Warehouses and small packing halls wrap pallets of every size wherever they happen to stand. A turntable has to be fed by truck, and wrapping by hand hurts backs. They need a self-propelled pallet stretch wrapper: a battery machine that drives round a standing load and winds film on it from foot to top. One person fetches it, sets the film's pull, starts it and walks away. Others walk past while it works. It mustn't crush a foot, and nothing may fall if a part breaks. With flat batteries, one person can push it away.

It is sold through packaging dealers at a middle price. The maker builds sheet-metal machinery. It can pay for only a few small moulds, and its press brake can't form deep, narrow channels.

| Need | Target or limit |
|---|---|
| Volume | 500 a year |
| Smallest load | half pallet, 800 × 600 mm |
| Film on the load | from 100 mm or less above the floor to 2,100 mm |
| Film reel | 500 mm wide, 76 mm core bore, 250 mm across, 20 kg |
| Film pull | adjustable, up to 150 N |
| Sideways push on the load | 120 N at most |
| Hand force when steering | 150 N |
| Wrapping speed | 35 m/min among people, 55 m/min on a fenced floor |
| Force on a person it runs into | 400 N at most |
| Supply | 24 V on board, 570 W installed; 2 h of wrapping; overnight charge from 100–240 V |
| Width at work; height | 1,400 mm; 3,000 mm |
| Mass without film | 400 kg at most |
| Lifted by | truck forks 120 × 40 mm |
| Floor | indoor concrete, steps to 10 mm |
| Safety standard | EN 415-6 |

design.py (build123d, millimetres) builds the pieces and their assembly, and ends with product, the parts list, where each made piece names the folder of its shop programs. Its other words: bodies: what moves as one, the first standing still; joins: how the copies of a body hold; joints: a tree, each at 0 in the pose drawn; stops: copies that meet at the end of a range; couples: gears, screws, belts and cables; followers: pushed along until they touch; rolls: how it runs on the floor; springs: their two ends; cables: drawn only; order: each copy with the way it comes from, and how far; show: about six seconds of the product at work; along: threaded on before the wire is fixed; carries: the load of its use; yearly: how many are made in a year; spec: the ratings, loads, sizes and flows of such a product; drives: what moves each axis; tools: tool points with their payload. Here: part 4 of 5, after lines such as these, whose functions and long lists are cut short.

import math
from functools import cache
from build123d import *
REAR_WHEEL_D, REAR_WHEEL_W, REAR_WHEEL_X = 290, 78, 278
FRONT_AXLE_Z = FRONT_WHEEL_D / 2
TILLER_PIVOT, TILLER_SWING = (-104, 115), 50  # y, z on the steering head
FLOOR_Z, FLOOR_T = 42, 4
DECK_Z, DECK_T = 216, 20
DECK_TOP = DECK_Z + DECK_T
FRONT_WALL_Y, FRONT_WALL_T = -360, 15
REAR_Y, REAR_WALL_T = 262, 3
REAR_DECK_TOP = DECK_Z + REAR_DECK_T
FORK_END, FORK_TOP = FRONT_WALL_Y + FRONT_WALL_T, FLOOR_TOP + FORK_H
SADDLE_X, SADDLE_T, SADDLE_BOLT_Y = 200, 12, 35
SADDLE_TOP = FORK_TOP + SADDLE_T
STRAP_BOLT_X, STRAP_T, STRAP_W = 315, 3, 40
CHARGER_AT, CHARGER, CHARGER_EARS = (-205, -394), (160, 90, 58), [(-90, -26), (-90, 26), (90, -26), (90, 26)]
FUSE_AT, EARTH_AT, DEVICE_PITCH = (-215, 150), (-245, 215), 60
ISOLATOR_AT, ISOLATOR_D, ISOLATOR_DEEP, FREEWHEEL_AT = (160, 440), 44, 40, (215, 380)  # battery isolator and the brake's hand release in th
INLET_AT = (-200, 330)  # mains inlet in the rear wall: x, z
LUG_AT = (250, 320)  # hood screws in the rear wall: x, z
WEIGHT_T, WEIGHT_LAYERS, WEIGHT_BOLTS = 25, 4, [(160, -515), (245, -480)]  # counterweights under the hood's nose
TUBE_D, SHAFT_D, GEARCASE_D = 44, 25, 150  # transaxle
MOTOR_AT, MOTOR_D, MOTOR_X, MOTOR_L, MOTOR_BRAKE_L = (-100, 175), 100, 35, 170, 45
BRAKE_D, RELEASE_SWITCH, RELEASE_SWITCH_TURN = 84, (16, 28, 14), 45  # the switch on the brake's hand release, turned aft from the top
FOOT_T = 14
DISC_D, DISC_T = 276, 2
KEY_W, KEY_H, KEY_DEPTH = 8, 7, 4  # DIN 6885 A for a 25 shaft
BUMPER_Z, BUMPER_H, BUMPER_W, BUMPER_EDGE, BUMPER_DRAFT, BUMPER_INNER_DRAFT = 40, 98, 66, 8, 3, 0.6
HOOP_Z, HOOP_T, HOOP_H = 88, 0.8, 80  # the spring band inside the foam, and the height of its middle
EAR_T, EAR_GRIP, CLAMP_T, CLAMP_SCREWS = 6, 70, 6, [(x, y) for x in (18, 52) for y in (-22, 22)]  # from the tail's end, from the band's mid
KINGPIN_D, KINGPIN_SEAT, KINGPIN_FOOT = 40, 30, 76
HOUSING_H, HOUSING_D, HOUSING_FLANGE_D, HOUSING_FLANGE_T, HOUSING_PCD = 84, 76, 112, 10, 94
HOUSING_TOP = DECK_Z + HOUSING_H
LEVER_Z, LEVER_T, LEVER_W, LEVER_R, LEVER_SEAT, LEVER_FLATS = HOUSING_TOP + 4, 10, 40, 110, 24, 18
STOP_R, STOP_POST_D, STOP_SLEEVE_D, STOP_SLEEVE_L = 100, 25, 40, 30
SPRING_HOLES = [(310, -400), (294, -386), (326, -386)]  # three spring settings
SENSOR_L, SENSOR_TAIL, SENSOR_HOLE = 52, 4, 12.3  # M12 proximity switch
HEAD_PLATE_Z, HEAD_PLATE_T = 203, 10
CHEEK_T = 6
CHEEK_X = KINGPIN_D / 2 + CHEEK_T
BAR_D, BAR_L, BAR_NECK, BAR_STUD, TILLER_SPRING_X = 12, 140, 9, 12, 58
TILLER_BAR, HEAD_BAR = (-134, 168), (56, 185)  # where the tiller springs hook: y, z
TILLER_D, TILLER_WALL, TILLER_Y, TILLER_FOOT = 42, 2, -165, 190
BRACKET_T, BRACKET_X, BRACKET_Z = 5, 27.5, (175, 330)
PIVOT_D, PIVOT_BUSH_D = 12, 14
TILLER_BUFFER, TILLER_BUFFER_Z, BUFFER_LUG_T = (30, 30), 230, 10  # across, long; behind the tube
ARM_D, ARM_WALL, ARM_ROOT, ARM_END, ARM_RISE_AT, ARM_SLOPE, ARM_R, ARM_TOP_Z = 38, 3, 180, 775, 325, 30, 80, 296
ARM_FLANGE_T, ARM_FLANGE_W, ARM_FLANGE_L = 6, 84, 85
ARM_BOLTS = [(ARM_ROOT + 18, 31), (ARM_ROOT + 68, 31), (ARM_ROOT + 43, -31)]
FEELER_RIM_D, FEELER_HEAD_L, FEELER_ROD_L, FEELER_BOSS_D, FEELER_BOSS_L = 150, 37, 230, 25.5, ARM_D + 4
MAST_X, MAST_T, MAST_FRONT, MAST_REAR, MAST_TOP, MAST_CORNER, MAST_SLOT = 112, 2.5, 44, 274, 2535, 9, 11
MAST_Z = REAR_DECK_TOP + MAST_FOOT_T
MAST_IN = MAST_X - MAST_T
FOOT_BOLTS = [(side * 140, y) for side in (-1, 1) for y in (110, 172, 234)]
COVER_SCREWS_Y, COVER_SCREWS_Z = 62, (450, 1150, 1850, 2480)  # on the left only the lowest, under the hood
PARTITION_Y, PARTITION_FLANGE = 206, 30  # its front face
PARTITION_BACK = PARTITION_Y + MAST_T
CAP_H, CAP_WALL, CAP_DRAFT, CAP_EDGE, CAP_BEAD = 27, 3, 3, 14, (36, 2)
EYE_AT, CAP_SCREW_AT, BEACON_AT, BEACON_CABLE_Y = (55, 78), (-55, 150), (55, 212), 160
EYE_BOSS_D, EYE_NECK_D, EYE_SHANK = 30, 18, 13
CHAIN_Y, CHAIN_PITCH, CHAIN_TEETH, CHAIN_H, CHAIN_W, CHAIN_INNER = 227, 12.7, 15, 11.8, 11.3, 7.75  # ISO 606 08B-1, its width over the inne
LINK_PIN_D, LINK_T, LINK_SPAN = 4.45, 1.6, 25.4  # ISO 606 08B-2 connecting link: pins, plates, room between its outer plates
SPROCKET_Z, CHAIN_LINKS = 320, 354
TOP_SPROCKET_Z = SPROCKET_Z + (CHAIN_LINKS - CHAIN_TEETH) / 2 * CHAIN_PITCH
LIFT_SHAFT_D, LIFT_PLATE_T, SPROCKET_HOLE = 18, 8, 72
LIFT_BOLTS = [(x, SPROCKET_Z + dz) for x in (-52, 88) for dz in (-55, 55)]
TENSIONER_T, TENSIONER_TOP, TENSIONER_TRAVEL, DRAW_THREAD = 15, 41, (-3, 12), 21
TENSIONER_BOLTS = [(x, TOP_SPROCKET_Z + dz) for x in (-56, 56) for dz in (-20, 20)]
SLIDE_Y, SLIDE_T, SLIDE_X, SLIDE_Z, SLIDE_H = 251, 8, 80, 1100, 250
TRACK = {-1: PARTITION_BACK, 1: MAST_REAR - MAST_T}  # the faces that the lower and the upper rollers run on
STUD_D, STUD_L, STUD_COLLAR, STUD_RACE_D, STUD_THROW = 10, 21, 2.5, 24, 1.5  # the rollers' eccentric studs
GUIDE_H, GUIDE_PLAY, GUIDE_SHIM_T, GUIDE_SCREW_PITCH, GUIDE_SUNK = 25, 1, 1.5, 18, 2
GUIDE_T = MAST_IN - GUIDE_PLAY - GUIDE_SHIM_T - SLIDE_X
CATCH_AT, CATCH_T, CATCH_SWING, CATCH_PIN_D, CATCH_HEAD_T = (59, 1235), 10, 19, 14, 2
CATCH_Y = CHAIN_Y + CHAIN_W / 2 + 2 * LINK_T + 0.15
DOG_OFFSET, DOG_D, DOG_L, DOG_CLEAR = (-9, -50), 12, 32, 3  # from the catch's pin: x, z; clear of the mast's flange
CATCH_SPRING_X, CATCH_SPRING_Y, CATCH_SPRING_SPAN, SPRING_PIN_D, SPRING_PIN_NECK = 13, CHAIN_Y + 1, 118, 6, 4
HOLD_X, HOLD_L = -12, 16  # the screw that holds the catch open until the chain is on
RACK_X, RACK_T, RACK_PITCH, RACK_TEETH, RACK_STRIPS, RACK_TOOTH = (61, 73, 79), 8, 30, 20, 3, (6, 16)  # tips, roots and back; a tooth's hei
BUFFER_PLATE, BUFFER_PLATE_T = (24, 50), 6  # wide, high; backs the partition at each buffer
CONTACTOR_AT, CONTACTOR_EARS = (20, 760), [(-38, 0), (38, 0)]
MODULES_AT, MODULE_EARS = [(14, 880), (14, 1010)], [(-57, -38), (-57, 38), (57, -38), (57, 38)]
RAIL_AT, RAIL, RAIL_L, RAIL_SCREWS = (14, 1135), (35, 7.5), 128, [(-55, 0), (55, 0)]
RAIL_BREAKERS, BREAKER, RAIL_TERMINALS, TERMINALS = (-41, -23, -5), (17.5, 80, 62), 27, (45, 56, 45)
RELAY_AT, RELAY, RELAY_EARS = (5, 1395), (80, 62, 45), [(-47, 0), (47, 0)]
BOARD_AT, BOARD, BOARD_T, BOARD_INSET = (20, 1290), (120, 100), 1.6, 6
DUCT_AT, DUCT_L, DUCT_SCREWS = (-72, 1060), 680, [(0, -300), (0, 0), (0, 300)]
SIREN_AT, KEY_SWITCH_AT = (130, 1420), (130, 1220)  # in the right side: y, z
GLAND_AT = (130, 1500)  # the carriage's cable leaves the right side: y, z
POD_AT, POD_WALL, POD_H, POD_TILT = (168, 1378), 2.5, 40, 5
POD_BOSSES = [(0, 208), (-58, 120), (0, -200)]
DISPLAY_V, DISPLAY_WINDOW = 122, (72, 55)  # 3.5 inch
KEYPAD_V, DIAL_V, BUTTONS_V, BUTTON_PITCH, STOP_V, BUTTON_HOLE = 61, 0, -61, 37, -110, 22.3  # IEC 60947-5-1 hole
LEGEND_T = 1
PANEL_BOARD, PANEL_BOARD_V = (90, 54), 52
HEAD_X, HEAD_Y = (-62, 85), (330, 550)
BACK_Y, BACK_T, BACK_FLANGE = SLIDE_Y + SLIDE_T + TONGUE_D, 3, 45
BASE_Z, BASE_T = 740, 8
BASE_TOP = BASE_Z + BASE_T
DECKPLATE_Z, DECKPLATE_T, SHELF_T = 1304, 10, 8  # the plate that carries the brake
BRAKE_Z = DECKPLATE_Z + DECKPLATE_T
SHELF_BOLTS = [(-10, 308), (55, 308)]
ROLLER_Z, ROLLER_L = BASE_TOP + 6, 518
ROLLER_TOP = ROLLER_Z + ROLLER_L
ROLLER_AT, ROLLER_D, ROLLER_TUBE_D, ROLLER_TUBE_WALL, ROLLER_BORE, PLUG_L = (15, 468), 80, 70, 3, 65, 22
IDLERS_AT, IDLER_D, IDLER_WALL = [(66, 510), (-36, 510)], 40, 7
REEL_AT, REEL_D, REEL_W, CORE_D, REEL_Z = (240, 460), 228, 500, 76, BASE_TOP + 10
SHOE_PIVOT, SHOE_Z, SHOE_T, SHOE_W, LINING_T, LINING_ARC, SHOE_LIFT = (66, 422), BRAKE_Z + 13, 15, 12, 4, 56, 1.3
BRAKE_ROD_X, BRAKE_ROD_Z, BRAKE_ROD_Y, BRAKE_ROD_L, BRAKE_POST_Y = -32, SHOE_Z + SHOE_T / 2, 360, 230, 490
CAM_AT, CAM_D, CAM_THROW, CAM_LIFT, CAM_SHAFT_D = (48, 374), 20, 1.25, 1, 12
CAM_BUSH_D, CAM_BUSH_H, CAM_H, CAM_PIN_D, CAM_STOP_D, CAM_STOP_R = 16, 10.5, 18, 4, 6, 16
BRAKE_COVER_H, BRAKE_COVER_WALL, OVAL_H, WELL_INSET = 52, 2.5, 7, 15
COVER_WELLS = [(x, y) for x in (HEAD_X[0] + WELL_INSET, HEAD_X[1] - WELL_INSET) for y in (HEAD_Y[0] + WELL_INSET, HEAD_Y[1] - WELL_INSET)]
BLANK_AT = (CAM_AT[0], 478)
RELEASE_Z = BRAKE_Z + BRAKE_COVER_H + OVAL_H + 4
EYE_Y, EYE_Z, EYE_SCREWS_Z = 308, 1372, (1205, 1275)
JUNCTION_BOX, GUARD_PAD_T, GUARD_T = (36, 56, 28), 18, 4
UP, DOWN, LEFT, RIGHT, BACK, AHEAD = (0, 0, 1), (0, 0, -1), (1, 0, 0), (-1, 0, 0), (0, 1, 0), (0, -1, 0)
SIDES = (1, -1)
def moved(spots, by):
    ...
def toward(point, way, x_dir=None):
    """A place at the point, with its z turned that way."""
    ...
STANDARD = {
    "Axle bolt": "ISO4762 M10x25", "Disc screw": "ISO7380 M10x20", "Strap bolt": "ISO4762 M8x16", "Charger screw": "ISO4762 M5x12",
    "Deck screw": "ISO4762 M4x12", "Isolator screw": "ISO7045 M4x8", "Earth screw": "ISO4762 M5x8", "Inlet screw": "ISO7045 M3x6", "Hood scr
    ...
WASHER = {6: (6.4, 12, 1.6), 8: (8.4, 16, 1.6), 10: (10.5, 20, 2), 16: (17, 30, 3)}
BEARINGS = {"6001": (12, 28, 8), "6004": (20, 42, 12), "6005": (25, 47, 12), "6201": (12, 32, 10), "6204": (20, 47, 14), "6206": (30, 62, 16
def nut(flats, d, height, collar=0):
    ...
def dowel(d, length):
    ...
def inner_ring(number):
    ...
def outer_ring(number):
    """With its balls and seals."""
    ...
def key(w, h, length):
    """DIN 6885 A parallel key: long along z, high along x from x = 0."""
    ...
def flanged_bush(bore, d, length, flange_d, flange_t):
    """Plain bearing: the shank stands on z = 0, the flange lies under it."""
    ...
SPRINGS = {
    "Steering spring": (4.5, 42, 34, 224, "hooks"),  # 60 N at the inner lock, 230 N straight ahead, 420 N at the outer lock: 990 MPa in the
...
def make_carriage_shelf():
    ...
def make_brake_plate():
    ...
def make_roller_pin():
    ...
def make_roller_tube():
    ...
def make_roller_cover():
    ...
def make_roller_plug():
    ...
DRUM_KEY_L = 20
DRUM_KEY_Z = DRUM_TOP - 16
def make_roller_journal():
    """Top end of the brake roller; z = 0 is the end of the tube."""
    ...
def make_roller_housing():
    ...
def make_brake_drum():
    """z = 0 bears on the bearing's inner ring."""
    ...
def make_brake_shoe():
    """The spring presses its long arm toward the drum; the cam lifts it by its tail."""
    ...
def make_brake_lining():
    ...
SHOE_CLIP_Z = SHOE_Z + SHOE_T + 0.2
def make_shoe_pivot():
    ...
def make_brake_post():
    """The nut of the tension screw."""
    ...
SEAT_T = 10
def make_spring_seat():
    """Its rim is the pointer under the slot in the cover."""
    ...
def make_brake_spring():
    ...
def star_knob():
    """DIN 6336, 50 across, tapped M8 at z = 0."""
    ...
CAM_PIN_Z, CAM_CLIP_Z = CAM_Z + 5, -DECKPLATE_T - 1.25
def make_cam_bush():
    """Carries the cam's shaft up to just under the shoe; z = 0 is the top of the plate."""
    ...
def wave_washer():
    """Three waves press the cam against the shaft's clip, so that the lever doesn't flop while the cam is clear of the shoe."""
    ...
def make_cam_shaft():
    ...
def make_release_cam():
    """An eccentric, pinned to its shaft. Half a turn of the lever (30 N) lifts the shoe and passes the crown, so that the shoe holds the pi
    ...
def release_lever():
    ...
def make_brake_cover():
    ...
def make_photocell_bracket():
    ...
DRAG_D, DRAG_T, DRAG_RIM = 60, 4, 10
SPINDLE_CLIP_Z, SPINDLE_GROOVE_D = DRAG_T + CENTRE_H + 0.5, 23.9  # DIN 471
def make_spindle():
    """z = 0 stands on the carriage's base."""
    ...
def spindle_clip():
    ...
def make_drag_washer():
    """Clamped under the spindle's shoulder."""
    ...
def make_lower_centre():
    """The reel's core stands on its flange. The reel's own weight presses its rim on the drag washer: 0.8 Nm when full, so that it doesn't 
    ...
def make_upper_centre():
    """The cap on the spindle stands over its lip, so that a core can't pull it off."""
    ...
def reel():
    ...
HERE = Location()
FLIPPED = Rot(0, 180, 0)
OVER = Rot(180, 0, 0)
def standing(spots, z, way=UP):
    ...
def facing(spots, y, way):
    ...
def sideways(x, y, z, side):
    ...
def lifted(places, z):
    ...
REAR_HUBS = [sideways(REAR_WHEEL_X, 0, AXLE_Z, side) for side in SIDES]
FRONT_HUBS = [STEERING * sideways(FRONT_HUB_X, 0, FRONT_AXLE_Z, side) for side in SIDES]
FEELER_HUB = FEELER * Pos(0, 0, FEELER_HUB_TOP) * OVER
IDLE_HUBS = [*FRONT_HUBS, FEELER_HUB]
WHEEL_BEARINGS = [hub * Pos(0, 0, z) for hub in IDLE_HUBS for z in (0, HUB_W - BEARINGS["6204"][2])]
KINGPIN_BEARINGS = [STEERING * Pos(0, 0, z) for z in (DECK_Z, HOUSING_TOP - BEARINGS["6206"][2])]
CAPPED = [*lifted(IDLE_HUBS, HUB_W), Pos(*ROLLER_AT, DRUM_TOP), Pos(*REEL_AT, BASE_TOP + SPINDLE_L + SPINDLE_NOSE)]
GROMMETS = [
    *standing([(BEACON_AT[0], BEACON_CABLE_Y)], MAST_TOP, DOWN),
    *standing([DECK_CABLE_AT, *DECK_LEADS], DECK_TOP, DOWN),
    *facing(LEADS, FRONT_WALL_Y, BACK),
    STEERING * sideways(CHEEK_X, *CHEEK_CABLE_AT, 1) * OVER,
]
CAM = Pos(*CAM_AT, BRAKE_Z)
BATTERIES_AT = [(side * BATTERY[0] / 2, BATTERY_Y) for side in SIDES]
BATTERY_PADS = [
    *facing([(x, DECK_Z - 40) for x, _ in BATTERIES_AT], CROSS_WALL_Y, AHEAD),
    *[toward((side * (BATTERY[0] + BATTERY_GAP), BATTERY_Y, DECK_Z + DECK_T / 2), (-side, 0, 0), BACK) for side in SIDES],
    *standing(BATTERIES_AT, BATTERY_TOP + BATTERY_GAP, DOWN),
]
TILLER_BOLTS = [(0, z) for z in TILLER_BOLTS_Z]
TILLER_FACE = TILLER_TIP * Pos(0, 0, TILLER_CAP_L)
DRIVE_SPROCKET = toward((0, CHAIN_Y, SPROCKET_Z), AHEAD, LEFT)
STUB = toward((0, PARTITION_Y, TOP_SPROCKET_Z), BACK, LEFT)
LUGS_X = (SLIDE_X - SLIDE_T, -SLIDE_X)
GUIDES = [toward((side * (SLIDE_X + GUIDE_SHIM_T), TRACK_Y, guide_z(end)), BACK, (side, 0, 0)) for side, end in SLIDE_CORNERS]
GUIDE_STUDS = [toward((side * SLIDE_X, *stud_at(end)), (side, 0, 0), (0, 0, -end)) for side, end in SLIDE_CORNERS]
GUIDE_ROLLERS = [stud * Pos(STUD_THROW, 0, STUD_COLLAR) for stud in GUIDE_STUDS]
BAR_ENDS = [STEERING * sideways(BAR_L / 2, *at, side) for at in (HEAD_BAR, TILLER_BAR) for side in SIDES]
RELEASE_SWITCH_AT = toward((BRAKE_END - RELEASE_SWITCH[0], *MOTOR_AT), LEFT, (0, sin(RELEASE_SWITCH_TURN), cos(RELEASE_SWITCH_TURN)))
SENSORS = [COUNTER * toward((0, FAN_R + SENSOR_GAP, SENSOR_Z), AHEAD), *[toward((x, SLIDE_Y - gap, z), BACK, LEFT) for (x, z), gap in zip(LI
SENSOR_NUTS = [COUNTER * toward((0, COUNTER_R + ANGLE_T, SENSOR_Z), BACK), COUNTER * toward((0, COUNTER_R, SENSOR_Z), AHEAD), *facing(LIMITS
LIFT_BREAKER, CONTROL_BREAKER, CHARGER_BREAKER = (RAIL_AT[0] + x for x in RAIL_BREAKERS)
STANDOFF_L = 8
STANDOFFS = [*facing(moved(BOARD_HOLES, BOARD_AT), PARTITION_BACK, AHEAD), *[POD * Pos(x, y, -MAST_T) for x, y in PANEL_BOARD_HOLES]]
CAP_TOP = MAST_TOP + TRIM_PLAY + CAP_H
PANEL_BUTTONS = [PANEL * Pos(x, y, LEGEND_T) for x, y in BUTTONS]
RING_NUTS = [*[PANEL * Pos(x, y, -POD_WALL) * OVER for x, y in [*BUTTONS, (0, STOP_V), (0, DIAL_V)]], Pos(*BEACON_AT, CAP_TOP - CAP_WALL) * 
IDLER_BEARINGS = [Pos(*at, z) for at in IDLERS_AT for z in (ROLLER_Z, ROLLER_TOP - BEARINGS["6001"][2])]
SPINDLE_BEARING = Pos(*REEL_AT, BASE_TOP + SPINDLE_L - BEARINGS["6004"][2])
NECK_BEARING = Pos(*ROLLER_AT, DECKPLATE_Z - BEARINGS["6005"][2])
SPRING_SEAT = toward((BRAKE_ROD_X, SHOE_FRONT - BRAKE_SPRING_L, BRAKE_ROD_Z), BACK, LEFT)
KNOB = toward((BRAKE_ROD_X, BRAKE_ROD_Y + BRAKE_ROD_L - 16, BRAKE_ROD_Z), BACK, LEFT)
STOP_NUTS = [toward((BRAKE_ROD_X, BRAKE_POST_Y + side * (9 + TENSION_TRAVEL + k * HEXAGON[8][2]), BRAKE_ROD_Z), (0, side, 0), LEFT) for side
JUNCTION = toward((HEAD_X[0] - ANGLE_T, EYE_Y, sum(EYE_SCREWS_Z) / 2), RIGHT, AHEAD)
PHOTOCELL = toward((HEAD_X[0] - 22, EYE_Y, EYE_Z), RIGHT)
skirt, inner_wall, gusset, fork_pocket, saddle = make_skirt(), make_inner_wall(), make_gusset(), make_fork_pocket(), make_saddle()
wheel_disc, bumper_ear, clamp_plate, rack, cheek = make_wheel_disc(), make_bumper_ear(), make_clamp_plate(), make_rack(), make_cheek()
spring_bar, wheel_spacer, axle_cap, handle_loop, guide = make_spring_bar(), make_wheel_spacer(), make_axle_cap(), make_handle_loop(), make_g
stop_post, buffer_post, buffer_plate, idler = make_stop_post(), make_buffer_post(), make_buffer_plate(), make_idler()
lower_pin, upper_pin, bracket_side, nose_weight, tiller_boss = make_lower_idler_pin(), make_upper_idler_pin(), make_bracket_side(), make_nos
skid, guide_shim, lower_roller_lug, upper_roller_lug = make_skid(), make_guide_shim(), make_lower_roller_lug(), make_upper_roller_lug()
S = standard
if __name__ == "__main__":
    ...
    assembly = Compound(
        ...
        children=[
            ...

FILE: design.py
            *[at * S("Wall bolt") for at in facing(WALL_BOLTS, FRONT_WALL_Y - WASHER[8][2], AHEAD)],  # Wall bolt
            *[Pos(0, 0, (FLOOR_Z + DECK_Z) / 2) * turn * skirt for turn in (HERE, FLIPPED)],  # Skirt
            HERE * make_front_deck(),  # Front deck
            STEERING_BUFFER_SEAT * make_steering_lug(),  # Steering lug
            STEERING_BUFFER_SEAT * steering_buffer(),  # Steering buffer
            HERE * make_rear_deck(),  # Rear deck
            HERE * make_rear_wall(),  # Rear wall
            HERE * transaxle(),  # Transaxle
            toward((MOTOR_X, *MOTOR_AT), LEFT) * can(MOTOR_D, MOTOR_L),  # Traction motor
            toward((MOTOR_X + MOTOR_L, *MOTOR_AT), LEFT) * can(BRAKE_D, MOTOR_BRAKE_L),  # Motor brake
            RELEASE_SWITCH_AT * release_switch(),  # Release switch
            *[at * S("Axle bolt") for at in standing([(a * SADDLE_X, b * SADDLE_BOLT_Y) for a in SIDES for b in SIDES], SADDLE_TOP + FOOT_T)],  # Axle bolt
            *[hub * half_shaft() for hub in REAR_HUBS],  # Half shaft
            *[hub * Pos(SHAFT_D / 2 - KEY_DEPTH, 0, WHEEL_KEY_Z) * key(KEY_W, KEY_H, WHEEL_KEY_L) for hub in REAR_HUBS],  # Wheel key
            *[hub * rear_wheel() for hub in REAR_HUBS],  # Rear wheel
            *[at * wheel_disc for at in lifted(REAR_HUBS, REAR_WHEEL_W)],  # Wheel disc
            *[at * S("Disc screw") for at in lifted(REAR_HUBS, REAR_WHEEL_W + DISC_T)],  # Disc screw
            *[at * battery() for at in standing(BATTERIES_AT, FORK_TOP)],  # Battery
            *[at * battery_pad() for at in BATTERY_PADS],  # Battery pad
            HERE * make_battery_strap(),  # Battery strap
            *[at * S("Strap bolt") for at in standing(STRAP_BOLTS, DECK_TOP + STRAP_T)],  # Strap bolt
            Pos(*CHARGER_AT, DECK_TOP) * charger(),  # Charger
            *[at * S("Charger screw") for at in standing(moved(CHARGER_EARS, CHARGER_AT), DECK_TOP + 3)],  # Charger screw
            facing([ISOLATOR_AT], REAR_Y + REAR_WALL_T, BACK)[0] * battery_isolator(),  # Battery isolator
            *[at * S("Isolator screw") for at in facing(ISOLATOR_SCREWS, REAR_Y + REAR_WALL_T + 3, BACK)],  # Isolator screw
            facing([FREEWHEEL_AT], REAR_Y + REAR_WALL_T, BACK)[0] * panel_device(22, 34, [(29, 0), (29, 4, 1), (10, 4), (10, 22), (34, 26), (34, 34, 3)]),  # Freewheel knob
            Pos(*FUSE_AT, REAR_DECK_TOP) * cased((26, 48, 24), DEVICE_EARS, 4),  # Main fuse
            *[at * S("Deck screw") for at in standing(DECK_SCREWS, REAR_DECK_TOP + 3)],  # Deck screw
            Pos(*EARTH_AT, REAR_DECK_TOP) * earth_lug(),  # Earth lug
            Pos(*EARTH_AT, REAR_DECK_TOP + 1) * S("Earth screw"),  # Earth screw
            facing([INLET_AT], REAR_Y + REAR_WALL_T, BACK)[0] * mains_inlet(),  # Mains inlet
            *[at * S("Inlet screw") for at in facing(INLET_SCREWS, REAR_Y + REAR_WALL_T + 3, BACK)],  # Inlet screw
            HERE * make_hood(),  # Hood
            HERE * make_left_lamp(),  # Left lamp
            HERE * make_right_lamp(),  # Right lamp
            HERE * make_left_lug(),  # Left lug
            HERE * make_right_lug(),  # Right lug
            *[at * S("Hood insert") for at in facing([(side * LUG_AT[0], LUG_AT[1]) for side in SIDES], REAR_Y, BACK)],  # Hood insert
            *[at * S("Hood screw") for at in facing([(side * LUG_AT[0], LUG_AT[1]) for side in SIDES], REAR_Y + REAR_WALL_T, BACK)],  # Hood screw
            Pos(0, 0, BUMPER_Z) * make_bumper(),  # Bumper
            HERE * make_bumper_band(),  # Bumper band
            HERE * switch_strip(),  # Switch strip
            *[tail * clamp_plate for tail in TAILS],  # Clamp plate
            *[Pos(0, 0, HOOP_Z) * turn * bumper_ear for turn in (HERE, FLIPPED)],  # Bumper ear
            *[tail * Pos(x, y, HOOP_T + EAR_T) * S("Bumper screw") for tail in TAILS for x, y in CLAMP_SCREWS],  # Bumper screw
            Pos(*KINGPIN, DECK_Z) * make_kingpin_housing(),  # Kingpin housing
            *[at * S("Housing bolt") for at in standing(HOUSING_BOLTS, DECK_TOP + HOUSING_FLANGE_T)],  # Housing bolt
            *[at * outer_ring("6206") for at in KINGPIN_BEARINGS],  # Kingpin bearing outer
            *[at * inner_ring("6206") for at in KINGPIN_BEARINGS],  # Kingpin bearing inner
            STEERING * Pos(0, 0, DECK_Z + BEARINGS["6206"][2]) * make_bearing_spacer(),  # Bearing spacer
            STEERING * make_kingpin(),  # Kingpin
            STEERING * Pos(0, 0, HOUSING_TOP) * make_kingpin_spacer(),  # Kingpin spacer
            STEERING * make_spring_lever(),  # Spring lever
            STEERING * Pos(0, 0, LEVER_Z + LEVER_T) * S("Kingpin washer"),  # Kingpin washer
            STEERING * Pos(0, 0, LEVER_Z + LEVER_T + 3) * S("Kingpin nut"),  # Kingpin nut
            STEERING * Pos(0, LEVER_R, LEVER_Z) * OVER * make_lever_post(),  # Lever post
            STEERING * Pos(0, LEVER_R, LEVER_Z + LEVER_T) * S("Post nut"),  # Post nut
            Pos(*SPRING_HOLES[0], DECK_TOP) * make_anchor_post(),  # Anchor post
            between(STEERING_SPRING) * make_steering_spring(),  # Steering spring
            *[at * stop_post for at in standing(STOPS_AT, DECK_Z)],  # Stop post
            *[at * buffer_post for at in facing(BUFFERS, PARTITION_BACK, BACK)],  # Buffer post
            *[at * make_stop_sleeve() for at in standing(STOPS_AT, SENSOR_Z - STOP_SLEEVE_L / 2) + facing(BUFFERS, PARTITION_BACK, BACK)],  # Stop sleeve
            *[at * S("Buffer screw") for at in facing(BUFFERS, PARTITION_Y - BUFFER_PLATE_T, AHEAD)],  # Buffer screw
            COUNTER * make_sensor_bracket(),  # Sensor bracket
            *[at * S("Sensor screw") for at in standing(SENSOR_SCREWS, WEIGHTS_TOP + ANGLE_T)],  # Sensor screw
            *[Pos(0, 0, DECK_TOP + (k + 0.5) * WEIGHT_T) * turn * nose_weight for turn in (HERE, FLIPPED) for k in range(WEIGHT_LAYERS)],  # Nose weight
            HERE * make_weight_bridge(),  # Weight bridge
            HERE * make_top_weight(),  # Top weight
            *[at * S("Weight washer") for at in standing(WEIGHT_SCREWS, WEIGHTS_TOP)],  # Weight washer
            *[at * S("Weight bolt") for at in standing(WEIGHT_SCREWS, WEIGHTS_TOP + WASHER[10][2])],  # Weight bolt
            *[at * barrel_sensor(12, SENSOR_L) for at in SENSORS],  # Proximity switch
            *[at * nut(17, 12, 4) for at in SENSOR_NUTS],  # Sensor nut
            STEERING * make_head_plate(),  # Head plate
            STEERING * make_buffer_lug(),  # Buffer lug
            STEERING * toward((0, BUFFER_LUG_Y, TILLER_BUFFER_Z), AHEAD) * tiller_buffer(),  # Tiller buffer
            *[STEERING * Pos(x, 0, 0) * cheek for x in (KINGPIN_D / 2, -CHEEK_X)],  # Cheek
            STEERING * sideways(0, 0, FRONT_AXLE_Z, 1) * make_front_axle(),  # Front axle
            *[STEERING * sideways(0, *at, 1) * spring_bar for at in (HEAD_BAR, TILLER_BAR)],  # Spring bar
            *[at * S("Bar washer") for at in BAR_ENDS],  # Bar washer
            *[at * S("Bar nut") for at in lifted(BAR_ENDS, WASHER[8][2])],  # Bar nut
            STEERING * sideways(0, *lower_stop(), 1) * make_stop_pin(),  # Stop pin
            *[hub * front_wheel() for hub in FRONT_HUBS],  # Front wheel
            *[hub * front_tyre() for hub in FRONT_HUBS],  # Front tyre
            *[at * outer_ring("6204") for at in WHEEL_BEARINGS],  # Wheel bearing outer
            *[at * inner_ring("6204") for at in WHEEL_BEARINGS],  # Wheel bearing inner
            *[at * wheel_spacer for at in lifted(IDLE_HUBS, BEARINGS["6204"][2])],  # Wheel spacer
            *[at * axle_cap for at in CAPPED],  # Axle cap
            *[at * S("Cap bolt") for at in lifted(CAPPED, AXLE_CAP_T)],  # Cap bolt
            *[STEERING * sideways(CHEEK_X, *TILLER_PIVOT, side) * OVER * flanged_bush(PIVOT_D + 0.05, PIVOT_BUSH_D + 0.08, CHEEK_T, 20, 1) for side in SIDES],  # Pivot bush
            STEERING * make_bracket_front(),  # Bracket front
            *[STEERING * Pos(x, 0, 0) * bracket_side for x in (BRACKET_X, -BRACKET_OUT)],  # Bracket side
            STEERING * sideways(BRACKET_OUT, *TILLER_PIVOT, 1) * tiller_pivot(),  # Tiller pivot
            STEERING * sideways(BRACKET_OUT, *TILLER_PIVOT, -1) * S("Pivot washer"),  # Pivot washer
            STEERING * sideways(BRACKET_OUT + 2, *TILLER_PIVOT, -1) * S("Pivot nut"),  # Pivot nut
            *[between(ends) * make_tiller_spring() for ends in TILLER_SPRINGS],  # Tiller spring
            STEERING * make_tiller(),  # Tiller
            *[STEERING * TILLER_TIP * Rot(0, 0, turn) * handle_loop for turn in (0, 180)],  # Handle loop
            STEERING * TILLER_TIP * make_tiller_cap(),  # Tiller cap
            *[STEERING * TILLER_FACE * Pos(x, y, 0) * panel_device(12, 20, [(15, 0), (15, 3, 0.5), (10, 3), (10, 5, 1)]) for x, y in TILLER_BUTTONS],  # Drive button
            *[STEERING * at * S("Tiller bolt") for at in facing(TILLER_BOLTS, BRACKET_FRONT, AHEAD)],  # Tiller bolt
            *[STEERING * at * tiller_boss for at in facing(TILLER_BOLTS, TILLER_Y - TILLER_D / 2, AHEAD)],  # Tiller boss
            STEERING * GRIP_SCREW * S("Grip screw"),  # Grip screw
            STEERING * Pos(0, TILLER_Y, TILLER_FOOT) * flanged_bush(30, TILLER_D - 2 * TILLER_WALL + 0.6, 10, TILLER_D, 3),  # Tiller grommet
            STEERING * ARM * make_arm_flange(),  # Arm flange
            STEERING * ARM * make_feeler_arm(),  # Feeler arm
            FEELER * Pos(0, 0, ARM_TOP_Z - FEELER_BOSS_L / 2) * make_feeler_boss(),  # Feeler boss
            STEERING * ARM * toward(ARM_PATH @ 1, LEFT) * tube_plug(ARM_D, ARM_D - 2 * ARM_WALL + 0.8),  # Arm plug
            *[STEERING * ARM * at * S("Arm bolt") for at in standing(ARM_BOLTS, HEAD_PLATE_Z - ARM_FLANGE_T, DOWN)],  # Arm bolt
            FEELER * Pos(0, 0, FEELER_HUB_TOP) * make_feeler_axle(),  # Feeler axle
            FEELER * Pos(0, 0, FEELER_HUB_TOP + FEELER_HEAD_L - 20 + FEELER_ROD_L) * S("Feeler rod"),  # Feeler rod
            FEELER * Pos(0, 0, FEELER_HUB_TOP + FEELER_HEAD_L) * S("Lock nut"),  # Lock nut
            *[FEELER * toward((0, 0, ARM_TOP_Z + side * FEELER_BOSS_L / 2), (0, 0, side)) * S("Feeler nut") for side in SIDES],  # Feeler nut
            FEELER_HUB * feeler_rim(),  # Feeler rim
            FEELER_HUB * feeler_tyre(),  # Feeler tyre
            HERE * make_mast_foot(),  # Mast foot
            HERE * make_partition(),  # Partition
            HERE * make_left_mast_side(),  # Left mast side
            *[Pos(0, 0, RACK_Z + k * RACK_L) * rack for k in range(RACK_STRIPS)],  # Rack
            HERE * make_right_mast_side(),  # Right mast side
            HERE * make_mast_top(),  # Mast top
            *[at * flanged_bush(12, 20.6, 6, 26, 2) for at in GROMMETS],  # Grommet
            HERE * make_lift_plate(),  # Lift plate
            *[at * buffer_plate for at in facing(BUFFERS, PARTITION_Y, AHEAD)],  # Buffer plate
            *[at * S("Foot bolt") for at in standing(FOOT_BOLTS, MAST_Z)],  # Foot bolt
            HERE * make_mast_brace(),  # Mast brace
            *[sideways(MAST_X, *at, side) * S("Brace washer") for side in SIDES for at in BRACE_BOLTS],  # Brace washer
            *[sideways(MAST_X + WASHER[8][2], *at, side) * S("Brace bolt") for side in SIDES for at in BRACE_BOLTS],  # Brace bolt
            *[sideways(MAST_IN - 3, *at, side) * OVER * S("Brace nut") for side in SIDES for at in BRACE_BOLTS],  # Brace nut
            HERE * make_mast_cover(),  # Mast cover
            *[sideways(MAST_X, COVER_SCREWS_Y, z, side) * S("Cover screw") for side, heights in ((1, COVER_SCREWS_Z[:1]), (-1, COVER_SCREWS_Z)) for z in heights],  # Cover screw
            Pos(0, 0, CAP_TOP - CAP_H) * make_mast_cap(),  # Mast cap
            Pos(*CAP_SCREW_AT, MAST_TOP) * make_cap_spacer(),  # Cap spacer
            Pos(*EYE_AT, MAST_TOP) * make_eye_boss(),  # Eye boss
            Pos(*EYE_AT, MAST_TOP + EYE_SEAT) * eye_bolt(),  # Eye bolt
            Pos(*CAP_SCREW_AT, CAP_TOP) * S("Cap washer"),  # Cap washer
            Pos(*CAP_SCREW_AT, CAP_TOP + WASHER[8][2]) * S("Cap screw"),  # Cap screw
            Pos(*BEACON_AT, CAP_TOP) * beacon(),  # Beacon
            on_partition(0, SPROCKET_Z, LIFT_PLATE_T) * lift_gearbox(),  # Lift gearbox
            Pos(LIFT_MOTOR_AT[0], LIFT_FACE - LIFT_MOTOR_AT[1], SPROCKET_Z + 76) * can(80, 170),  # Lift motor
            *[at * S("Lift bolt") for at in facing(LIFT_BOLTS, LIFT_FACE - LIFT_FLANGE_T, AHEAD)],  # Lift bolt
            DRIVE_SPROCKET * lift_shaft(),  # Lift shaft
            DRIVE_SPROCKET * Pos(LIFT_SHAFT_D / 2 - 3.5, 0, 8) * key(*LIFT_KEY),  # Sprocket key
            DRIVE_SPROCKET * drive_sprocket(),  # Drive sprocket
            DRIVE_SPROCKET * toward((0, LIFT_SHAFT_D / 2 + 8, 13), BACK) * S("Sprocket screw"),  # Sprocket screw
            DRIVE_SPROCKET * chain(),  # Chain
            on_partition(0, TOP_SPROCKET_Z) * make_tensioner(),  # Tensioner
            *[at * S("Tensioner nut") for at in facing(TENSIONER_BOLTS, PARTITION_BACK, BACK)],  # Tensioner nut
            *[at * S("Tensioner washer") for at in facing(TENSIONER_BOLTS, PARTITION_Y - TENSIONER_T, AHEAD)],  # Tensioner washer
            *[at * S("Tensioner screw") for at in facing(TENSIONER_BOLTS, PARTITION_Y - TENSIONER_T - WASHER[6][2], AHEAD)],  # Tensioner screw
            Pos(*DRAW_AT, MAST_TOP) * S("Draw bolt"),  # Draw bolt
            STUB * make_sprocket_stub(),  # Sprocket stub
            STUB * Pos(0, 0, STUB_L) * inner_ring("6201"),  # Sprocket bearing inner
            STUB * Pos(0, 0, STUB_L) * outer_ring("6201"),  # Sprocket bearing outer

            STUB * Pos(0, 0, STUB_L + BEARINGS["6201"][2] + 0.03) * S("Stub clip"),  # Stub clip
            toward((0, CHAIN_Y, TOP_SPROCKET_Z), AHEAD, LEFT) * top_sprocket(),  # Top sprocket
            HERE * make_slide_plate(),  # Slide plate
            HERE * make_tongue(),  # Tongue
            HERE * make_tongue_plate(),  # Tongue plate
            *[Pos(x, 0, 0) * lower_roller_lug for x in LUGS_X],  # Lower roller lug
            *[Pos(x, 0, 0) * upper_roller_lug for x in LUGS_X],  # Upper roller lug
            *[at * guide_stud() for at in GUIDE_STUDS],  # Guide stud
            *[at * guide_roller() for at in GUIDE_ROLLERS],  # Guide roller
            *[at * OVER * S("Guide nut") for at in lifted(GUIDE_STUDS, -SLIDE_T)],  # Guide nut
            *[at * guide_shim for at in GUIDES],  # Guide shim
            *[at * guide for at in GUIDES],  # Guide
            *[at * toward((GUIDE_T - GUIDE_SUNK, 0, z), LEFT) * S("Guide screw") for at in GUIDES for z in GUIDE_SCREWS],  # Guide screw
            HERE * make_catch(),  # Catch
            facing([CATCH_AT], SLIDE_Y, AHEAD)[0] * make_catch_pin(),  # Catch pin
            toward((CATCH_AT[0], CATCH_CLIP_Y - 0.02, CATCH_AT[1]), AHEAD, RIGHT) * S("Catch clip"),  # Catch clip
            facing([CATCH_AT], SLIDE_Y, AHEAD)[0] * make_catch_spacer(),  # Catch spacer
            facing([DOG_AT], TRACK[1] - DOG_CLEAR, AHEAD)[0] * dowel(DOG_D, DOG_L),  # Catch dog
            facing([HOLD_AT], CATCH_Y + CATCH_T - HOLD_L, AHEAD)[0] * S("Hold screw"),  # Hold screw
            facing([LINK_AT], LINK_FRONT + LINK_SPAN, AHEAD)[0] * chain_link(),  # Chain link
            *[facing([LINK_AT], CATCH_Y - k * LINK_T, AHEAD)[0] * link_plate() for k in (0, 1)],  # Link plate
            facing([LINK_AT], LINK_FRONT, AHEAD)[0] * link_plate(LINK_T + 1),  # Link clip
            facing(SPRING_PINS, CATCH_SPRING_Y, AHEAD)[0] * spring_pin(20),  # Tail pin
            facing(SPRING_PINS, CATCH_SPRING_Y, AHEAD)[1] * spring_pin(35),  # Spring pin
            between(CATCH_SPRING) * make_catch_spring(),  # Catch spring
            on_partition(*CONTACTOR_AT) * cased((60, 55, 58), CONTACTOR_EARS, 4),  # Contactor
            on_partition(*RELAY_AT) * cased(RELAY, RELAY_EARS, 4),  # Safety relay
            on_partition(*MODULES_AT[0]) * cased((102, 92, 42), MODULE_EARS, 4),  # Traction module
            on_partition(*MODULES_AT[1]) * cased((102, 92, 32), MODULE_EARS, 4),  # Lift module
            sideways(MAST_X, *SIREN_AT, -1) * panel_device(22, 34, [(29, 0), (29, 10, 1.5)]),  # Siren
            sideways(MAST_X, *KEY_SWITCH_AT, -1) * panel_device(22, 34, [(29, 0), (29, 9, 1.5), (20, 9), (20, 18, 1)]),  # Key switch
            *[at * S("Gear screw") for at in facing(GEAR_SCREWS, PARTITION_Y - 3, AHEAD)],  # Gear screw
            on_partition(*RAIL_AT) * terminal_rail(),  # Terminal rail
            *[on_partition(x, RAIL_AT[1]) * rail_device(*BREAKER) for x in (LIFT_BREAKER, CHARGER_BREAKER)],  # Power breaker
            on_partition(CONTROL_BREAKER, RAIL_AT[1]) * rail_device(*BREAKER),  # Control breaker
            on_partition(RAIL_AT[0] + RAIL_TERMINALS, RAIL_AT[1]) * rail_device(*TERMINALS),  # Terminal block
            on_partition(*DUCT_AT) * cable_duct(),  # Cable duct
            *[at * S("Rail screw") for at in facing(RAIL_AND_DUCT_SCREWS, PARTITION_Y - 1.5, AHEAD)],  # Rail screw
            *[at * S("Gear nut") for at in facing(GEAR_SCREWS + RAIL_AND_DUCT_SCREWS, PARTITION_BACK, BACK)],  # Gear nut
            *[at * S("Standoff") for at in STANDOFFS],  # Standoff
            on_partition(*BOARD_AT, STANDOFF_L - MAST_T) * make_control_board(),  # Control board
            POD * Pos(0, PANEL_BOARD_V, STANDOFF_L - MAST_T) * make_panel_board(),  # Panel board
            *[at * S("Board screw") for at in lifted(STANDOFFS, STANDOFF_L + BOARD_T)],  # Board screw
            sideways(MAST_X, *GLAND_AT, -1) * S("Cable gland"),  # Cable gland
            sideways(MAST_IN, *GLAND_AT, -1) * OVER * nut(20, 16, 5),  # Gland nut
            POD * make_pod(),  # Pod
            *[POD * Pos(x, y, -MAST_T) * OVER * S("Pod screw") for x, y in POD_BOSSES],  # Pod screw
            PANEL * Pos(0, DISPLAY_V, -POD_WALL) * display(),  # Display
            PANEL * make_display_glass(),  # Display glass
            PANEL * Pos(0, KEYPAD_V, 0) * keypad(),  # Keypad
            PANEL * make_legend_plate(),  # Legend plate
            PANEL * Pos(0, DIAL_V, 0) * panel_device(22, 22, [(68, 0), (68, 4, 1), (56, 4), (54, 13, 3)]),  # Jog dial
            *[at * panel_device(22, 34, [(29, 0), (29, 9, 1.5), (22, 9), (22, 11, 1)]) for at in PANEL_BUTTONS],  # Push button
            PANEL * Pos(0, STOP_V, LEGEND_T) * panel_device(22, 36, [(32, 0), (32, 14, 1), (24, 14), (24, 22), (40, 26), (40, 42, 5)]),  # Stop button
            *[at * nut(26, 22, 6) for at in RING_NUTS],  # Ring nut
            HERE * make_carriage_back(),  # Carriage back
            HERE * make_carriage_base(),  # Carriage base
            HERE * make_carriage_shelf(),  # Carriage shelf
            *[at * S("Tongue bolt") for at in facing(TONGUE_BOLTS, BACK_Y + BACK_T, BACK)],  # Tongue bolt
            HERE * make_brake_plate(),  # Brake plate
            *[at * S("Shelf bolt") for at in standing(SHELF_BOLTS, BRAKE_Z)],  # Shelf bolt
            *[at * idler for at in standing(IDLERS_AT, ROLLER_Z)],  # Idler
            *[at * outer_ring("6001") for at in IDLER_BEARINGS],  # Idler bearing outer
            *[at * inner_ring("6001") for at in IDLER_BEARINGS],  # Idler bearing inner
            *[at * lower_pin for at in standing(IDLERS_AT, BASE_TOP)],  # Lower idler pin
            *[at * upper_pin for at in standing(IDLERS_AT, DECKPLATE_Z, DOWN)],  # Upper idler pin
            *[at * S("Pin screw") for at in standing(IDLERS_AT, BASE_Z, DOWN) + standing(IDLERS_AT, BRAKE_Z) + standing([SHOE_PIVOT, BRAKE_POST_AT], DECKPLATE_Z, DOWN)],  # Pin screw
            Pos(*ROLLER_AT, BASE_TOP) * make_roller_pin(),  # Roller pin
            Pos(*ROLLER_AT, BASE_Z) * OVER * S("Roller screw"),  # Roller screw
            *[at * outer_ring("6004") for at in [Pos(*ROLLER_AT, ROLLER_Z), SPINDLE_BEARING]],  # Roller bearing outer
            *[at * inner_ring("6004") for at in [Pos(*ROLLER_AT, ROLLER_Z), SPINDLE_BEARING]],  # Roller bearing inner
            Pos(*ROLLER_AT, ROLLER_Z) * make_roller_tube(),  # Roller tube
            Pos(*ROLLER_AT, ROLLER_Z + 2) * make_roller_cover(),  # Roller cover
            Pos(*ROLLER_AT, ROLLER_Z) * make_roller_plug(),  # Roller plug
            Pos(*ROLLER_AT, ROLLER_TOP) * make_roller_journal(),  # Roller journal
            Pos(*ROLLER_AT, DECKPLATE_Z) * make_roller_housing(),  # Roller housing
            NECK_BEARING * outer_ring("6005"),  # Neck bearing outer
            NECK_BEARING * inner_ring("6005"),  # Neck bearing inner
            *[at * S("Neck screw") for at in standing(NECK_SCREWS, BRAKE_Z)],  # Neck screw
            Pos(ROLLER_AT[0] + SHAFT_D / 2 - KEY_DEPTH, ROLLER_AT[1], DRUM_KEY_Z) * key(KEY_W, KEY_H, DRUM_KEY_L),  # Drum key
            Pos(*ROLLER_AT, DECKPLATE_Z) * make_brake_drum(),  # Brake drum
            HERE * make_brake_shoe(),  # Brake shoe
            Pos(*ROLLER_AT, SHOE_Z) * Rot(0, 0, 270) * make_brake_lining(),  # Brake lining
            Pos(*SHOE_PIVOT, BRAKE_Z) * make_shoe_pivot(),  # Shoe pivot
            Pos(*SHOE_PIVOT, SHOE_CLIP_Z + 0.02) * S("Shoe clip"),  # Shoe clip
            Pos(*BRAKE_POST_AT, BRAKE_Z) * make_brake_post(),  # Brake post
            toward((BRAKE_ROD_X, BRAKE_ROD_Y + BRAKE_ROD_L, BRAKE_ROD_Z), BACK) * S("Brake rod"),  # Brake rod
            SPRING_SEAT * make_spring_seat(),  # Spring seat
            SPRING_SEAT * make_brake_spring(),  # Brake spring
            *[at * OVER * S("Brake nut") for at in (SPRING_SEAT * Pos(0, 0, -SEAT_T), KNOB, *STOP_NUTS)],  # Brake nut
            KNOB * star_knob(),  # Tension knob
            CAM * make_cam_bush(),  # Cam bush
            CAM * Pos(0, 0, CAM_BUSH_H) * wave_washer(),  # Cam washer
            CAM * make_cam_shaft(),  # Cam shaft
            CAM * make_release_cam(),  # Release cam
            CAM * toward((0, 1 - CAM_D / 2, CAM_PIN_Z), BACK) * S("Cam pin"),  # Cam pin
            *[at * S("Cam stop") for at in standing(CAM_STOPS, DECKPLATE_Z)],  # Cam stop
            CAM * Pos(0, 0, CAM_CLIP_Z + 0.03) * S("Cam clip"),  # Cam clip
            Pos(*CAM_AT, RELEASE_Z) * release_lever(),  # Release lever
            sideways(CAM_AT[0] + 5 + 8, CAM_AT[1], RELEASE_Z + 9, 1) * S("Lever screw"),  # Lever screw
            Pos(0, 0, BRAKE_Z) * make_brake_cover(),  # Brake cover
            Pos(*BLANK_AT, BRAKE_Z + BRAKE_COVER_H + OVAL_H) * panel_device(CAM_SHAFT_D + 0.9, 5, [(30, 0), (30, 3, 1.5)]),  # Blanking cap
            *[at * S("Brake cover screw") for at in standing(COVER_WELLS, BRAKE_Z + 4)],  # Brake cover screw
            HERE * make_photocell_bracket(),
            JUNCTION * cased(JUNCTION_BOX, [(0, z - JUNCTION.position.Z) for z in EYE_SCREWS_Z], 5),  # Junction box
            *[toward((HEAD_X[0] - ANGLE_T - 3, *at), RIGHT) * S("Photocell screw") for at in EYE_SCREWS],
            *[toward((HEAD_X[0] + BACK_T, *at), LEFT) * S("Bracket nut") for at in EYE_SCREWS],  # Bracket nut
            HERE * make_guard_pad(),  # Guard pad
            HERE * foot_guard(),  # Foot guard
            PHOTOCELL * barrel_sensor(18, 50),
            *[toward((x, EYE_Y, EYE_Z), way) * nut(24, 18, 4) for x, way in ((HEAD_X[0] - ANGLE_T, RIGHT), (HEAD_X[0], LEFT))],
            Pos(*REEL_AT, BASE_TOP) * make_spindle(),  # Spindle
            Pos(*REEL_AT, BASE_TOP) * make_drag_washer(),  # Drag washer
            Pos(*REEL_AT, BASE_TOP + SPINDLE_CLIP_Z + 0.05) * spindle_clip(),  # Spindle clip
            Pos(*REEL_AT, BASE_Z) * OVER * S("Spindle screw"),  # Spindle screw
            Pos(*REEL_AT, BASE_TOP + DRAG_T) * make_lower_centre(),  # Lower centre
            SPINDLE_BEARING * make_upper_centre(),  # Upper centre
            Pos(*REEL_AT, REEL_Z) * reel(),  # Film reel
        ]
    )

# ================================================================ product
BLUE, BLACK, ZINC = "#202a78 paint", "black plastic", "zinc steel"
PLATE, TURNED, BAR, ALLOY, ACETAL = "mild steel S235", "steel C45", "structural steel S355", "aluminium 6061-T6", "acetal (POM)"
MADE = {
    (PLATE, BLUE): "Floor, Fork pocket, Battery tray, Skid, Saddle, Inner wall, Cross wall, Front wall, Gusset, Skirt, Front deck, Steering lug, Rear deck, Rear wall, Head plate, Buffer lug, Cheek, Bracket front, Bracket side, Tiller, Handle loop, Arm flange, Feeler arm, "
    "Mast foot, Partition, Left mast side, Right mast side, Mast top, Lift plate, Buffer plate, Mast brace, Carriage back, Carriage base, Carriage shelf, Photocell bracket, Bumper ear, Rack",
    ("steel DC01", BLUE): "Mast cover",
    ("steel DC01", ZINC): "Guide shim",
    (PLATE, "black paint"): "Wheel disc, Nose weight, Weight bridge, Top weight",
    (PLATE, ZINC): "Battery strap, Spring lever, Sensor bracket, Tensioner, Slide plate, Lower roller lug, Upper roller lug, Tongue, Tongue plate, Clamp plate, Brake shoe, Drag washer",
    (BAR, BLUE): "Kingpin, Front axle, Spring bar, Stop pin, Stop post, Tiller boss, Feeler boss, Eye boss",
    (BAR, ZINC): "Kingpin housing",
    ("free-cutting steel 11SMnPb30", ZINC): "Catch spacer, Kingpin spacer, Bearing spacer, Lever post, Anchor post, Buffer post, Wheel spacer, Axle cap, Feeler axle, Cap spacer, Lower idler pin, Upper idler pin, Roller pin, Roller plug, "
    "Roller journal, Shoe pivot, Brake post, Spring seat, Cam bush",
    (TURNED, ZINC): "Sprocket stub, Catch pin, Release cam, Cam shaft, Spindle",
    ("spring steel", "black paint"): "Bumper band",
    (TURNED, "blackened steel"): "Catch",
    ("cast iron", "cast iron"): "Brake drum",
    (ALLOY, "white paint"): "Brake plate",
    (ALLOY, "aluminium"): "Idler, Roller housing, Roller tube",
    (ACETAL, "white plastic"): "Guide",
    (ACETAL, BLACK): "Tiller cap, Lower centre, Upper centre",
    ("ABS", "white plastic"): "Hood, Pod",
    ("foam", "#2b3038 rubber"): "Bumper",
    ("foam", "black rubber"): "Guard pad",
    ("ABS", "#202a78 plastic"): "Mast cap, Brake cover",
    ("PA12", "#34343c plastic"): "Left lamp, Right lamp",
    ("PA12", "white plastic"): "Left lug, Right lug",
    ("acrylic", "#23368f plastic"): "Display glass",
    ("acrylic", "#454a66 plastic"): "Legend plate",
    ("phenolic laminate", "brown plastic"): "Brake lining",
    ("rubber NBR", "black rubber"): "Stop sleeve",
    ("rubber NBR", "grey rubber"): "Roller cover",
    ("spring steel", "steel"): ", ".join(SPRINGS),
    ("FR4", "green plastic"): "Control board, Panel board",
}
TRANSAXLE = "DC motor 24 V 400 W 2600 rpm on a 35:1 transaxle with differential and 4 Nm spring-applied brake with varistor, hand release and NC release switch"
GEARMOTOR = "DC motor 24 V 150 W 2400 rpm with 100:1 worm gear, size 40, and Hall encoder"
GUIDE_ROLLER = "polyamide track roller 60 x 16 with sealed ball bearing, on an eccentric M10 stud"
CONNECTING_LINK = "connecting link 08B-2 with spring clip"
FRONT_WHEEL = "rubber-tyred wheel 200 x 50, with seats for 6204"
FEELER_WHEEL = "pneumatic wheel 300 x 100, with seats for 6204"


def bought(name, finish, grams, *threads, **more):
    return {"bought": name, "finish": finish, "grams": grams, **({"threads": list(threads)} if threads else {}), **more}


def thread(male, d, pitch, start, end):
    """Along z, or between two points."""
    ends = [[0, 0, p] if isinstance(p, (int, float)) else list(p) for p in (start, end)]
    return {"male": male, "d": d, "pitch": pitch, "from": ends[0], "to": ends[1]}


BOUGHT = {
    "Transaxle": bought(TRANSAXLE, "aluminium", 7000),
    "Traction motor": bought(TRANSAXLE, "black paint", 4500),
    "Motor brake": bought(TRANSAXLE, ZINC, 1100),
    "Release switch": bought(TRANSAXLE, BLACK, 15),
    "Half shaft": bought(TRANSAXLE, "steel", 1200, thread(False, 10, 1.5, SHAFT_END, SHAFT_END - 22)),
    "Tiller pivot": bought("shoulder screw ISO 7379 12x65, M10", ZINC, 80, thread(True, 10, 1.5, -PIVOT_GRIP, -PIVOT_GRIP - 16)),
    "Tiller buffer": bought("rubber-metal buffer 30 x 30, 55 Shore A, with stud M8x10", "black rubber", 35, thread(True, 8, 1.25, 0, -BUFFER_LUG_T)),
    "Steering buffer": bought("rubber-metal buffer 50 x 35, 55 Shore A, with stud M10x10", "black rubber", 115, thread(True, 10, 1.5, 0, -BUFFER_LUG_T)),
    "Guide stud": bought(GUIDE_ROLLER, "steel", 70, thread(True, 10, 1.5, -SLIDE_T + 1, -STUD_L)),
    "Guide roller": bought(GUIDE_ROLLER, "white plastic", 65),
    "Spring pin": bought("grooved pin with neck DIN 1469 C 6x35", "steel", 7),
    "Tail pin": bought("grooved pin with neck DIN 1469 C 6x20", "steel", 4),
    "Catch dog": bought("hardened dowel pin ISO 8734 12x32", "steel", 28),
    "Spindle clip": bought("circlip DIN 471 25x1.2", "blackened steel", 2, material="spring steel", flexible=True),
    "Cam washer": bought("wave spring washer 12.5 x 17.5 x 0.2, free height 2.5, 30 N at 1.5", "steel", 0.2, material="spring steel", flexible=True),
    "Wheel key": bought("parallel key DIN 6885 A 8x7x50", "steel", 21),
    "Drum key": bought("parallel key DIN 6885 A 8x7x20", "steel", 8),
    "Sprocket key": bought("parallel key DIN 6885 A 6x6x20", "steel", 5),
    "Rear wheel": bought("solid rubber drive wheel 290 x 78, bore 25 with keyway", "black rubber", 5500),
    "Front wheel": bought(FRONT_WHEEL, "black paint", 1100, material="mild steel S235"),
    "Front tyre": bought(FRONT_WHEEL, "#55585e rubber", 500),
    "Feeler rim": bought(FEELER_WHEEL, "#a9adb5 plastic", 450),
    "Feeler tyre": bought(FEELER_WHEEL, "black rubber", 1100),
    "Battery": bought("sealed lead battery 12 V 75 Ah", "dark grey plastic", 26000),
    "Battery pad": bought("self-adhesive EPDM foam strip 140 x 20 x 6", "black rubber", 3, material="foam"),
    "Charger": bought("battery charger 100-240 V 300 W, 24 V 10 A, with mains fuse and drive inhibit", "aluminium", 1500),
    "Battery isolator": bought("rotary battery isolator switch 48 V 100 A, flange mount", "red plastic", 160),
    "Freewheel knob": bought("twist-to-lock pull knob with Bowden cable, 22 mm mount", BLACK, 120, thread(True, 22, 1, 0, -20)),
    "Main fuse": bought("bolt-down fuse 60 A in its holder", BLACK, 60),
    "Earth lug": bought("earth ring lug M5 with toothed lock washer", "tin", 2, material="copper"),
    "Mains inlet": bought("appliance inlet IEC 60320 C14, 250 V 10 A", BLACK, 12),
    "Pivot bush": bought("flanged plastic plain bearing 12 x 14 x 7", "grey plastic", 1),
    "Switch strip": bought("pressure-sensitive safety switch strip 40 x 6, 10 N, 24 V, with two leads at each end", "black rubber", 300),
    "Safety relay": bought("two-channel safety relay 24 V 3 W, 10 ms, for a stop loop and two four-wire pressure sensors, with two enabling paths of 6 A, reset, hold-to-run override and contactor feedback", "yellow plastic", 220),
    "Proximity switch": bought("inductive proximity switch M12, range 6 mm, 24 V PNP NC", "nickel", 30, thread(True, 12, 1, 0, -SENSOR_L)),
    "Sensor nut": bought("sensor lock nut M12x1", "nickel", 4, thread(False, 12, 1, 0, 4)),
    "Photocell": bought("infrared diffuse photocell M18, 24 V PNP", BLACK, 40, thread(True, 18, 1, 0, -50)),
    "Junction box": bought("junction box with terminals and three cable clamps", "grey plastic", 50),
    "Foot guard": bought("self-adhesive safety switch mat 4 mm, made to outline, four-wire, 24 V", "black rubber", 220),
    "Photocell nut": bought("sensor lock nut M18x1", BLACK, 3, thread(False, 18, 1, 0, 4)),
    "Drive button": bought("push button 12 mm, IP67, 24 V", BLACK, 6, thread(True, 12, 1, 0, -20)),
    "Arm plug": bought("ribbed tube plug 38 x 3", "#202a78 plastic", 8, material="TPE"),
    "Eye bolt": bought("lifting eye bolt DIN 580 M8", ZINC, 60, thread(True, 8, 1.25, 0, -EYE_SHANK)),
    "Beacon": bought("amber LED flashing beacon 24 V 2 W, 22 mm mount", "#d2500f plastic", 120, thread(True, 22, 1, 0, -16)),
    "Lift gearbox": bought(GEARMOTOR, "aluminium", 2300),
    "Lift motor": bought(GEARMOTOR, "black paint", 2700),
    "Lift shaft": bought(GEARMOTOR, "steel", 220),
    "Drive sprocket": bought("sprocket 08B-1, 15 teeth, bore 18 with keyway", "steel", 240, thread(False, 6, 1, (0, 9, 13), (0, 19, 13))),
    "Top sprocket": bought("idler sprocket 08B-1, 15 teeth, bored for 6201", "steel", 120),
    "Chain": bought(f"roller chain 08B-1, {CHAIN_LINKS - 1} links, open", "blackened steel", 3100),
    **{name: bought(CONNECTING_LINK, "blackened steel", grams) for name, grams in (("Chain link", 10), ("Link plate", 3), ("Link clip", 4))},
    "Contactor": bought("DC contactor 80 A, coil 24 V 8 W, with mirror contact", BLACK, 350),
    "Traction module": bought("PWM motor controller 24 V 45 A with brake output, isolated inputs and enable", "blue plastic", 450),
    "Lift module": bought("PWM motor controller 24 V 15 A with isolated inputs and enable", "blue plastic", 350),
    "Siren": bought("piezo siren 24 V 0.5 W, 22 mm mount", BLACK, 30, thread(True, 22, 1, 0, -20)),
    "Key switch": bought("key switch 22 mm, on-off, 24 V 6 A", "nickel", 50, thread(True, 22, 1, 0, -20)),
    "Terminal rail": bought("DIN rail 35 x 7.5, 128 long", ZINC, 45),
    **{name: bought(f"electronic circuit breaker 24 V {amps} A, clip-on, resets when its supply is cut", "light grey plastic", 75) for name, amps in (("Power breaker", 16), ("Control breaker", 4))},
    "Terminal block": bought("clip-on terminal block, seven poles, 32 A, four of them bridged", "light grey plastic", 80),
    "Cable duct": bought("slotted cable duct 30 x 45", "grey plastic", 130),
    "Gland nut": bought("gland lock nut M16x1.5", "grey plastic", 2, thread(False, 16, 1.5, 0, 5)),
    "Display": bought("3.5 inch colour display module 5 V 0.8 W", BLACK, 45),
    "Keypad": bought("membrane keypad, six keys", "#d5d8de plastic", 10),
    "Jog dial": bought("jog encoder with dial, 22 mm mount, 5 V", "#b9bcc0 plastic", 60, thread(True, 22, 1, 0, -22)),
    "Push button": bought("push button 22 mm, 24 V", "#e4e6ea plastic", 30, thread(True, 22, 1, 0, -20)),
    "Stop button": bought("emergency stop button 22 mm, 40 mm head, two NC contacts 24 V 3 A", "#d8401c plastic", 55, thread(True, 22, 1, 0, -20)),
    "Ring nut": bought("ring nut M22x1", BLACK, 3, thread(False, 22, 1, 0, 6)),
    "Tension knob": bought("star knob DIN 6336 K 50 M8", BLACK, 35, thread(False, 8, 1.25, 0, 18)),
    "Release lever": bought("control lever 90 long, bore 12, with set screw hole", BLACK, 45, thread(False, 6, 1, (6, 0, 9), (15, 0, 9))),
    "Blanking cap": bought("blanking plug 12.5", BLACK, 2, material="TPE"),
    "Tiller grommet": bought("push-in rubber cable bush for a 42 x 2 tube", "black rubber", 6),
    "Grommet": bought("push-in rubber grommet 20", "black rubber", 3),
    "Film reel": bought("stretch film reel, 500 wide, core 76", "#dde2e4 plastic", 16000, prop=True, material="LDPE"),
    **{f"Kingpin bearing {part}": bought("ball bearing 6206-2RS", "steel", grams) for part, grams in (("outer", 140), ("inner", 60))},
    **{f"{use} bearing {part}": {"bought": f"BEARING {number}"} for use, number in (("Wheel", 6204), ("Sprocket", 6201), ("Idler", 6001), ("Roller", 6004), ("Neck", 6005)) for part in ("outer", "inner")},
    **{name: {"bought": size} for name, size in STANDARD.items()},
}
PIECES = {**{name: {"folder": name.lower().replace(" ", "_"), "material": material, "finish": finish} for (material, finish), names in MADE.items() for name in names.split(", ")}, **BOUGHT}
PIECES["Disc screw"]["finish"] = "blackened steel"
# Threads that the shop cuts to take a post, a rod or a weight's bolt
PIECES["Front deck"]["threads"] = [thread(False, 10, 1.5, (*at, DECK_TOP), (*at, DECK_Z)) for at in SPRING_HOLES + WEIGHT_SCREWS]
PIECES["Feeler axle"]["threads"] = [thread(False, 16, 2, FEELER_HEAD_L, FEELER_HEAD_L - 22)]
PIECES["Brake post"]["threads"] = [thread(False, 8, 1.25, (0, -8, BRAKE_ROD_Z - BRAKE_Z), (0, 8, BRAKE_ROD_Z - BRAKE_Z))]
PIECES["Spring seat"]["threads"] = [thread(False, 8, 1.25, -SEAT_T, 4)]
PIECES["Spring bar"]["threads"] = [thread(True, 8, 1.25, side * (BAR_L / 2 + 3), side * (BAR_L / 2 + BAR_STUD)) for side in SIDES]
for name, stud in (("Anchor post", POST_STUD), ("Lever post", LEVER_STUD)):
    PIECES[name]["threads"] = [thread(True, 10, 1.5, -3, -stud)]


def c(text):
    """Copies from a list such as "Floor, Saddle 1-2, Cheek 2"; a name alone is its first copy."""
    names = []
    for item in text.split(", "):
        name, _, numbers = item.rpartition(" ")
        name, numbers = (name, numbers.split("-")) if numbers[0].isdigit() else (item, ["1"])
        names += [f"{name}-{k}" for k in range(int(numbers[0]), int(numbers[-1]) + 1)]
    return names


def joined(how, *pairs):
    """Each pair reads "copies > copies": one to each, or all to one."""
    out = []
    for pair in pairs:
        first, second = map(c, pair.split(" > "))
        out += [[a, b, how] for a, b in zip(first, second * len(first) if len(second) == 1 else second)]
    return out


def put(text, way=UP, travel=300, **more):
    return {"put": [text] if text[0] == "@" else c(text), "from": list(way), "travel": travel, **more}


def led(text, *moves):
    """Comes in along several straight moves, given from its place outward."""
    return {"put": [text] if text[0] == "@" else c(text), "path": [list(move) for move in moves]}


def by_hand_hole(text, spot, hole, back):
    """Comes through a hole in the partition, and across the lift's room to its place."""
    return led(text, (0, back, 0), (hole[0] - spot[0], 0, hole[1] - spot[1]), (0, -300, 0))


def group(name, first, *steps):
    return {"group": name, "steps": [{"put": c(first)}, *steps]}


def way_of(place, *way):
    return on(place, *way) - place.position


HEAD_LEFT, HEAD_AHEAD, ARM_OUT = way_of(STEERING, *LEFT), way_of(STEERING, *AHEAD), way_of(STEERING * ARM, *LEFT)
TO_ARM = way_of(STEERING_BUFFER_SEAT, *UP)
GEAR_NUTS = len(GEAR_SCREWS + RAIL_AND_DUCT_SCREWS)
TILLER_OUT, PANEL_OUT, COUNTER_OUT = way_of(STEERING * TILLER_TIP, *UP), way_of(PANEL, *UP), way_of(COUNTER, *BACK)


def idle_wheel(k, wheel, out, *steps):
    """A wheel with its two bearings and the spacer between them."""
    return group(f"wheel {k}", wheel, put(f"Wheel bearing outer {2 * k - 1}, Wheel bearing inner {2 * k - 1}", -Vector(out), 60), put(f"Wheel spacer {k}", out, 90), put(f"Wheel bearing outer {2 * k}, Wheel bearing inner {2 * k}", out, 60), *steps)


def slide_corner(k, out):
    """A roller on its stud, and a side guide on its shim."""
    nut_on = led(f"Guide nut {k}", Vector(out) * -20, (0, -80, 0))
    return put(f"Guide stud {k}, Guide roller {k}", out, 60), nut_on, put(f"Guide shim {k}", out, 60), put(f"Guide {k}", out, 60), put(f"Guide screw {2 * k - 1}-{2 * k}", out, 60)

# Each weldment is welded and coated before anything is screwed to it. Screws without a lock nut go in with medium thread-locker.
# The hold screw is run into the slide plate before the catch gets its spring, so the slide goes down the mast with its dog clear of the rack.
# Once the chain is closed, it is backed out flush through the same hand hole and locked, and a drop test proves the catch. Service takes the slide out the same way.
ORDER = [
    # chassis weldment
    {"put": c("Floor")},
    put("Fork pocket 1-2"), put("Saddle 1-2"), put("Cross wall"), put("Inner wall 1-2"), put("Front wall"), put("Battery tray"), put("Skid 1-2", DOWN, 40), put("Gusset 1-2", AHEAD),
    put("Skirt 1", LEFT), put("Skirt 2", RIGHT), put("Rear deck"), put("Rear wall", BACK), put("Front deck"), put("Stop post 1-2"), put("Steering lug", TO_ARM, 60), put("Bumper ear 1-2", AHEAD),
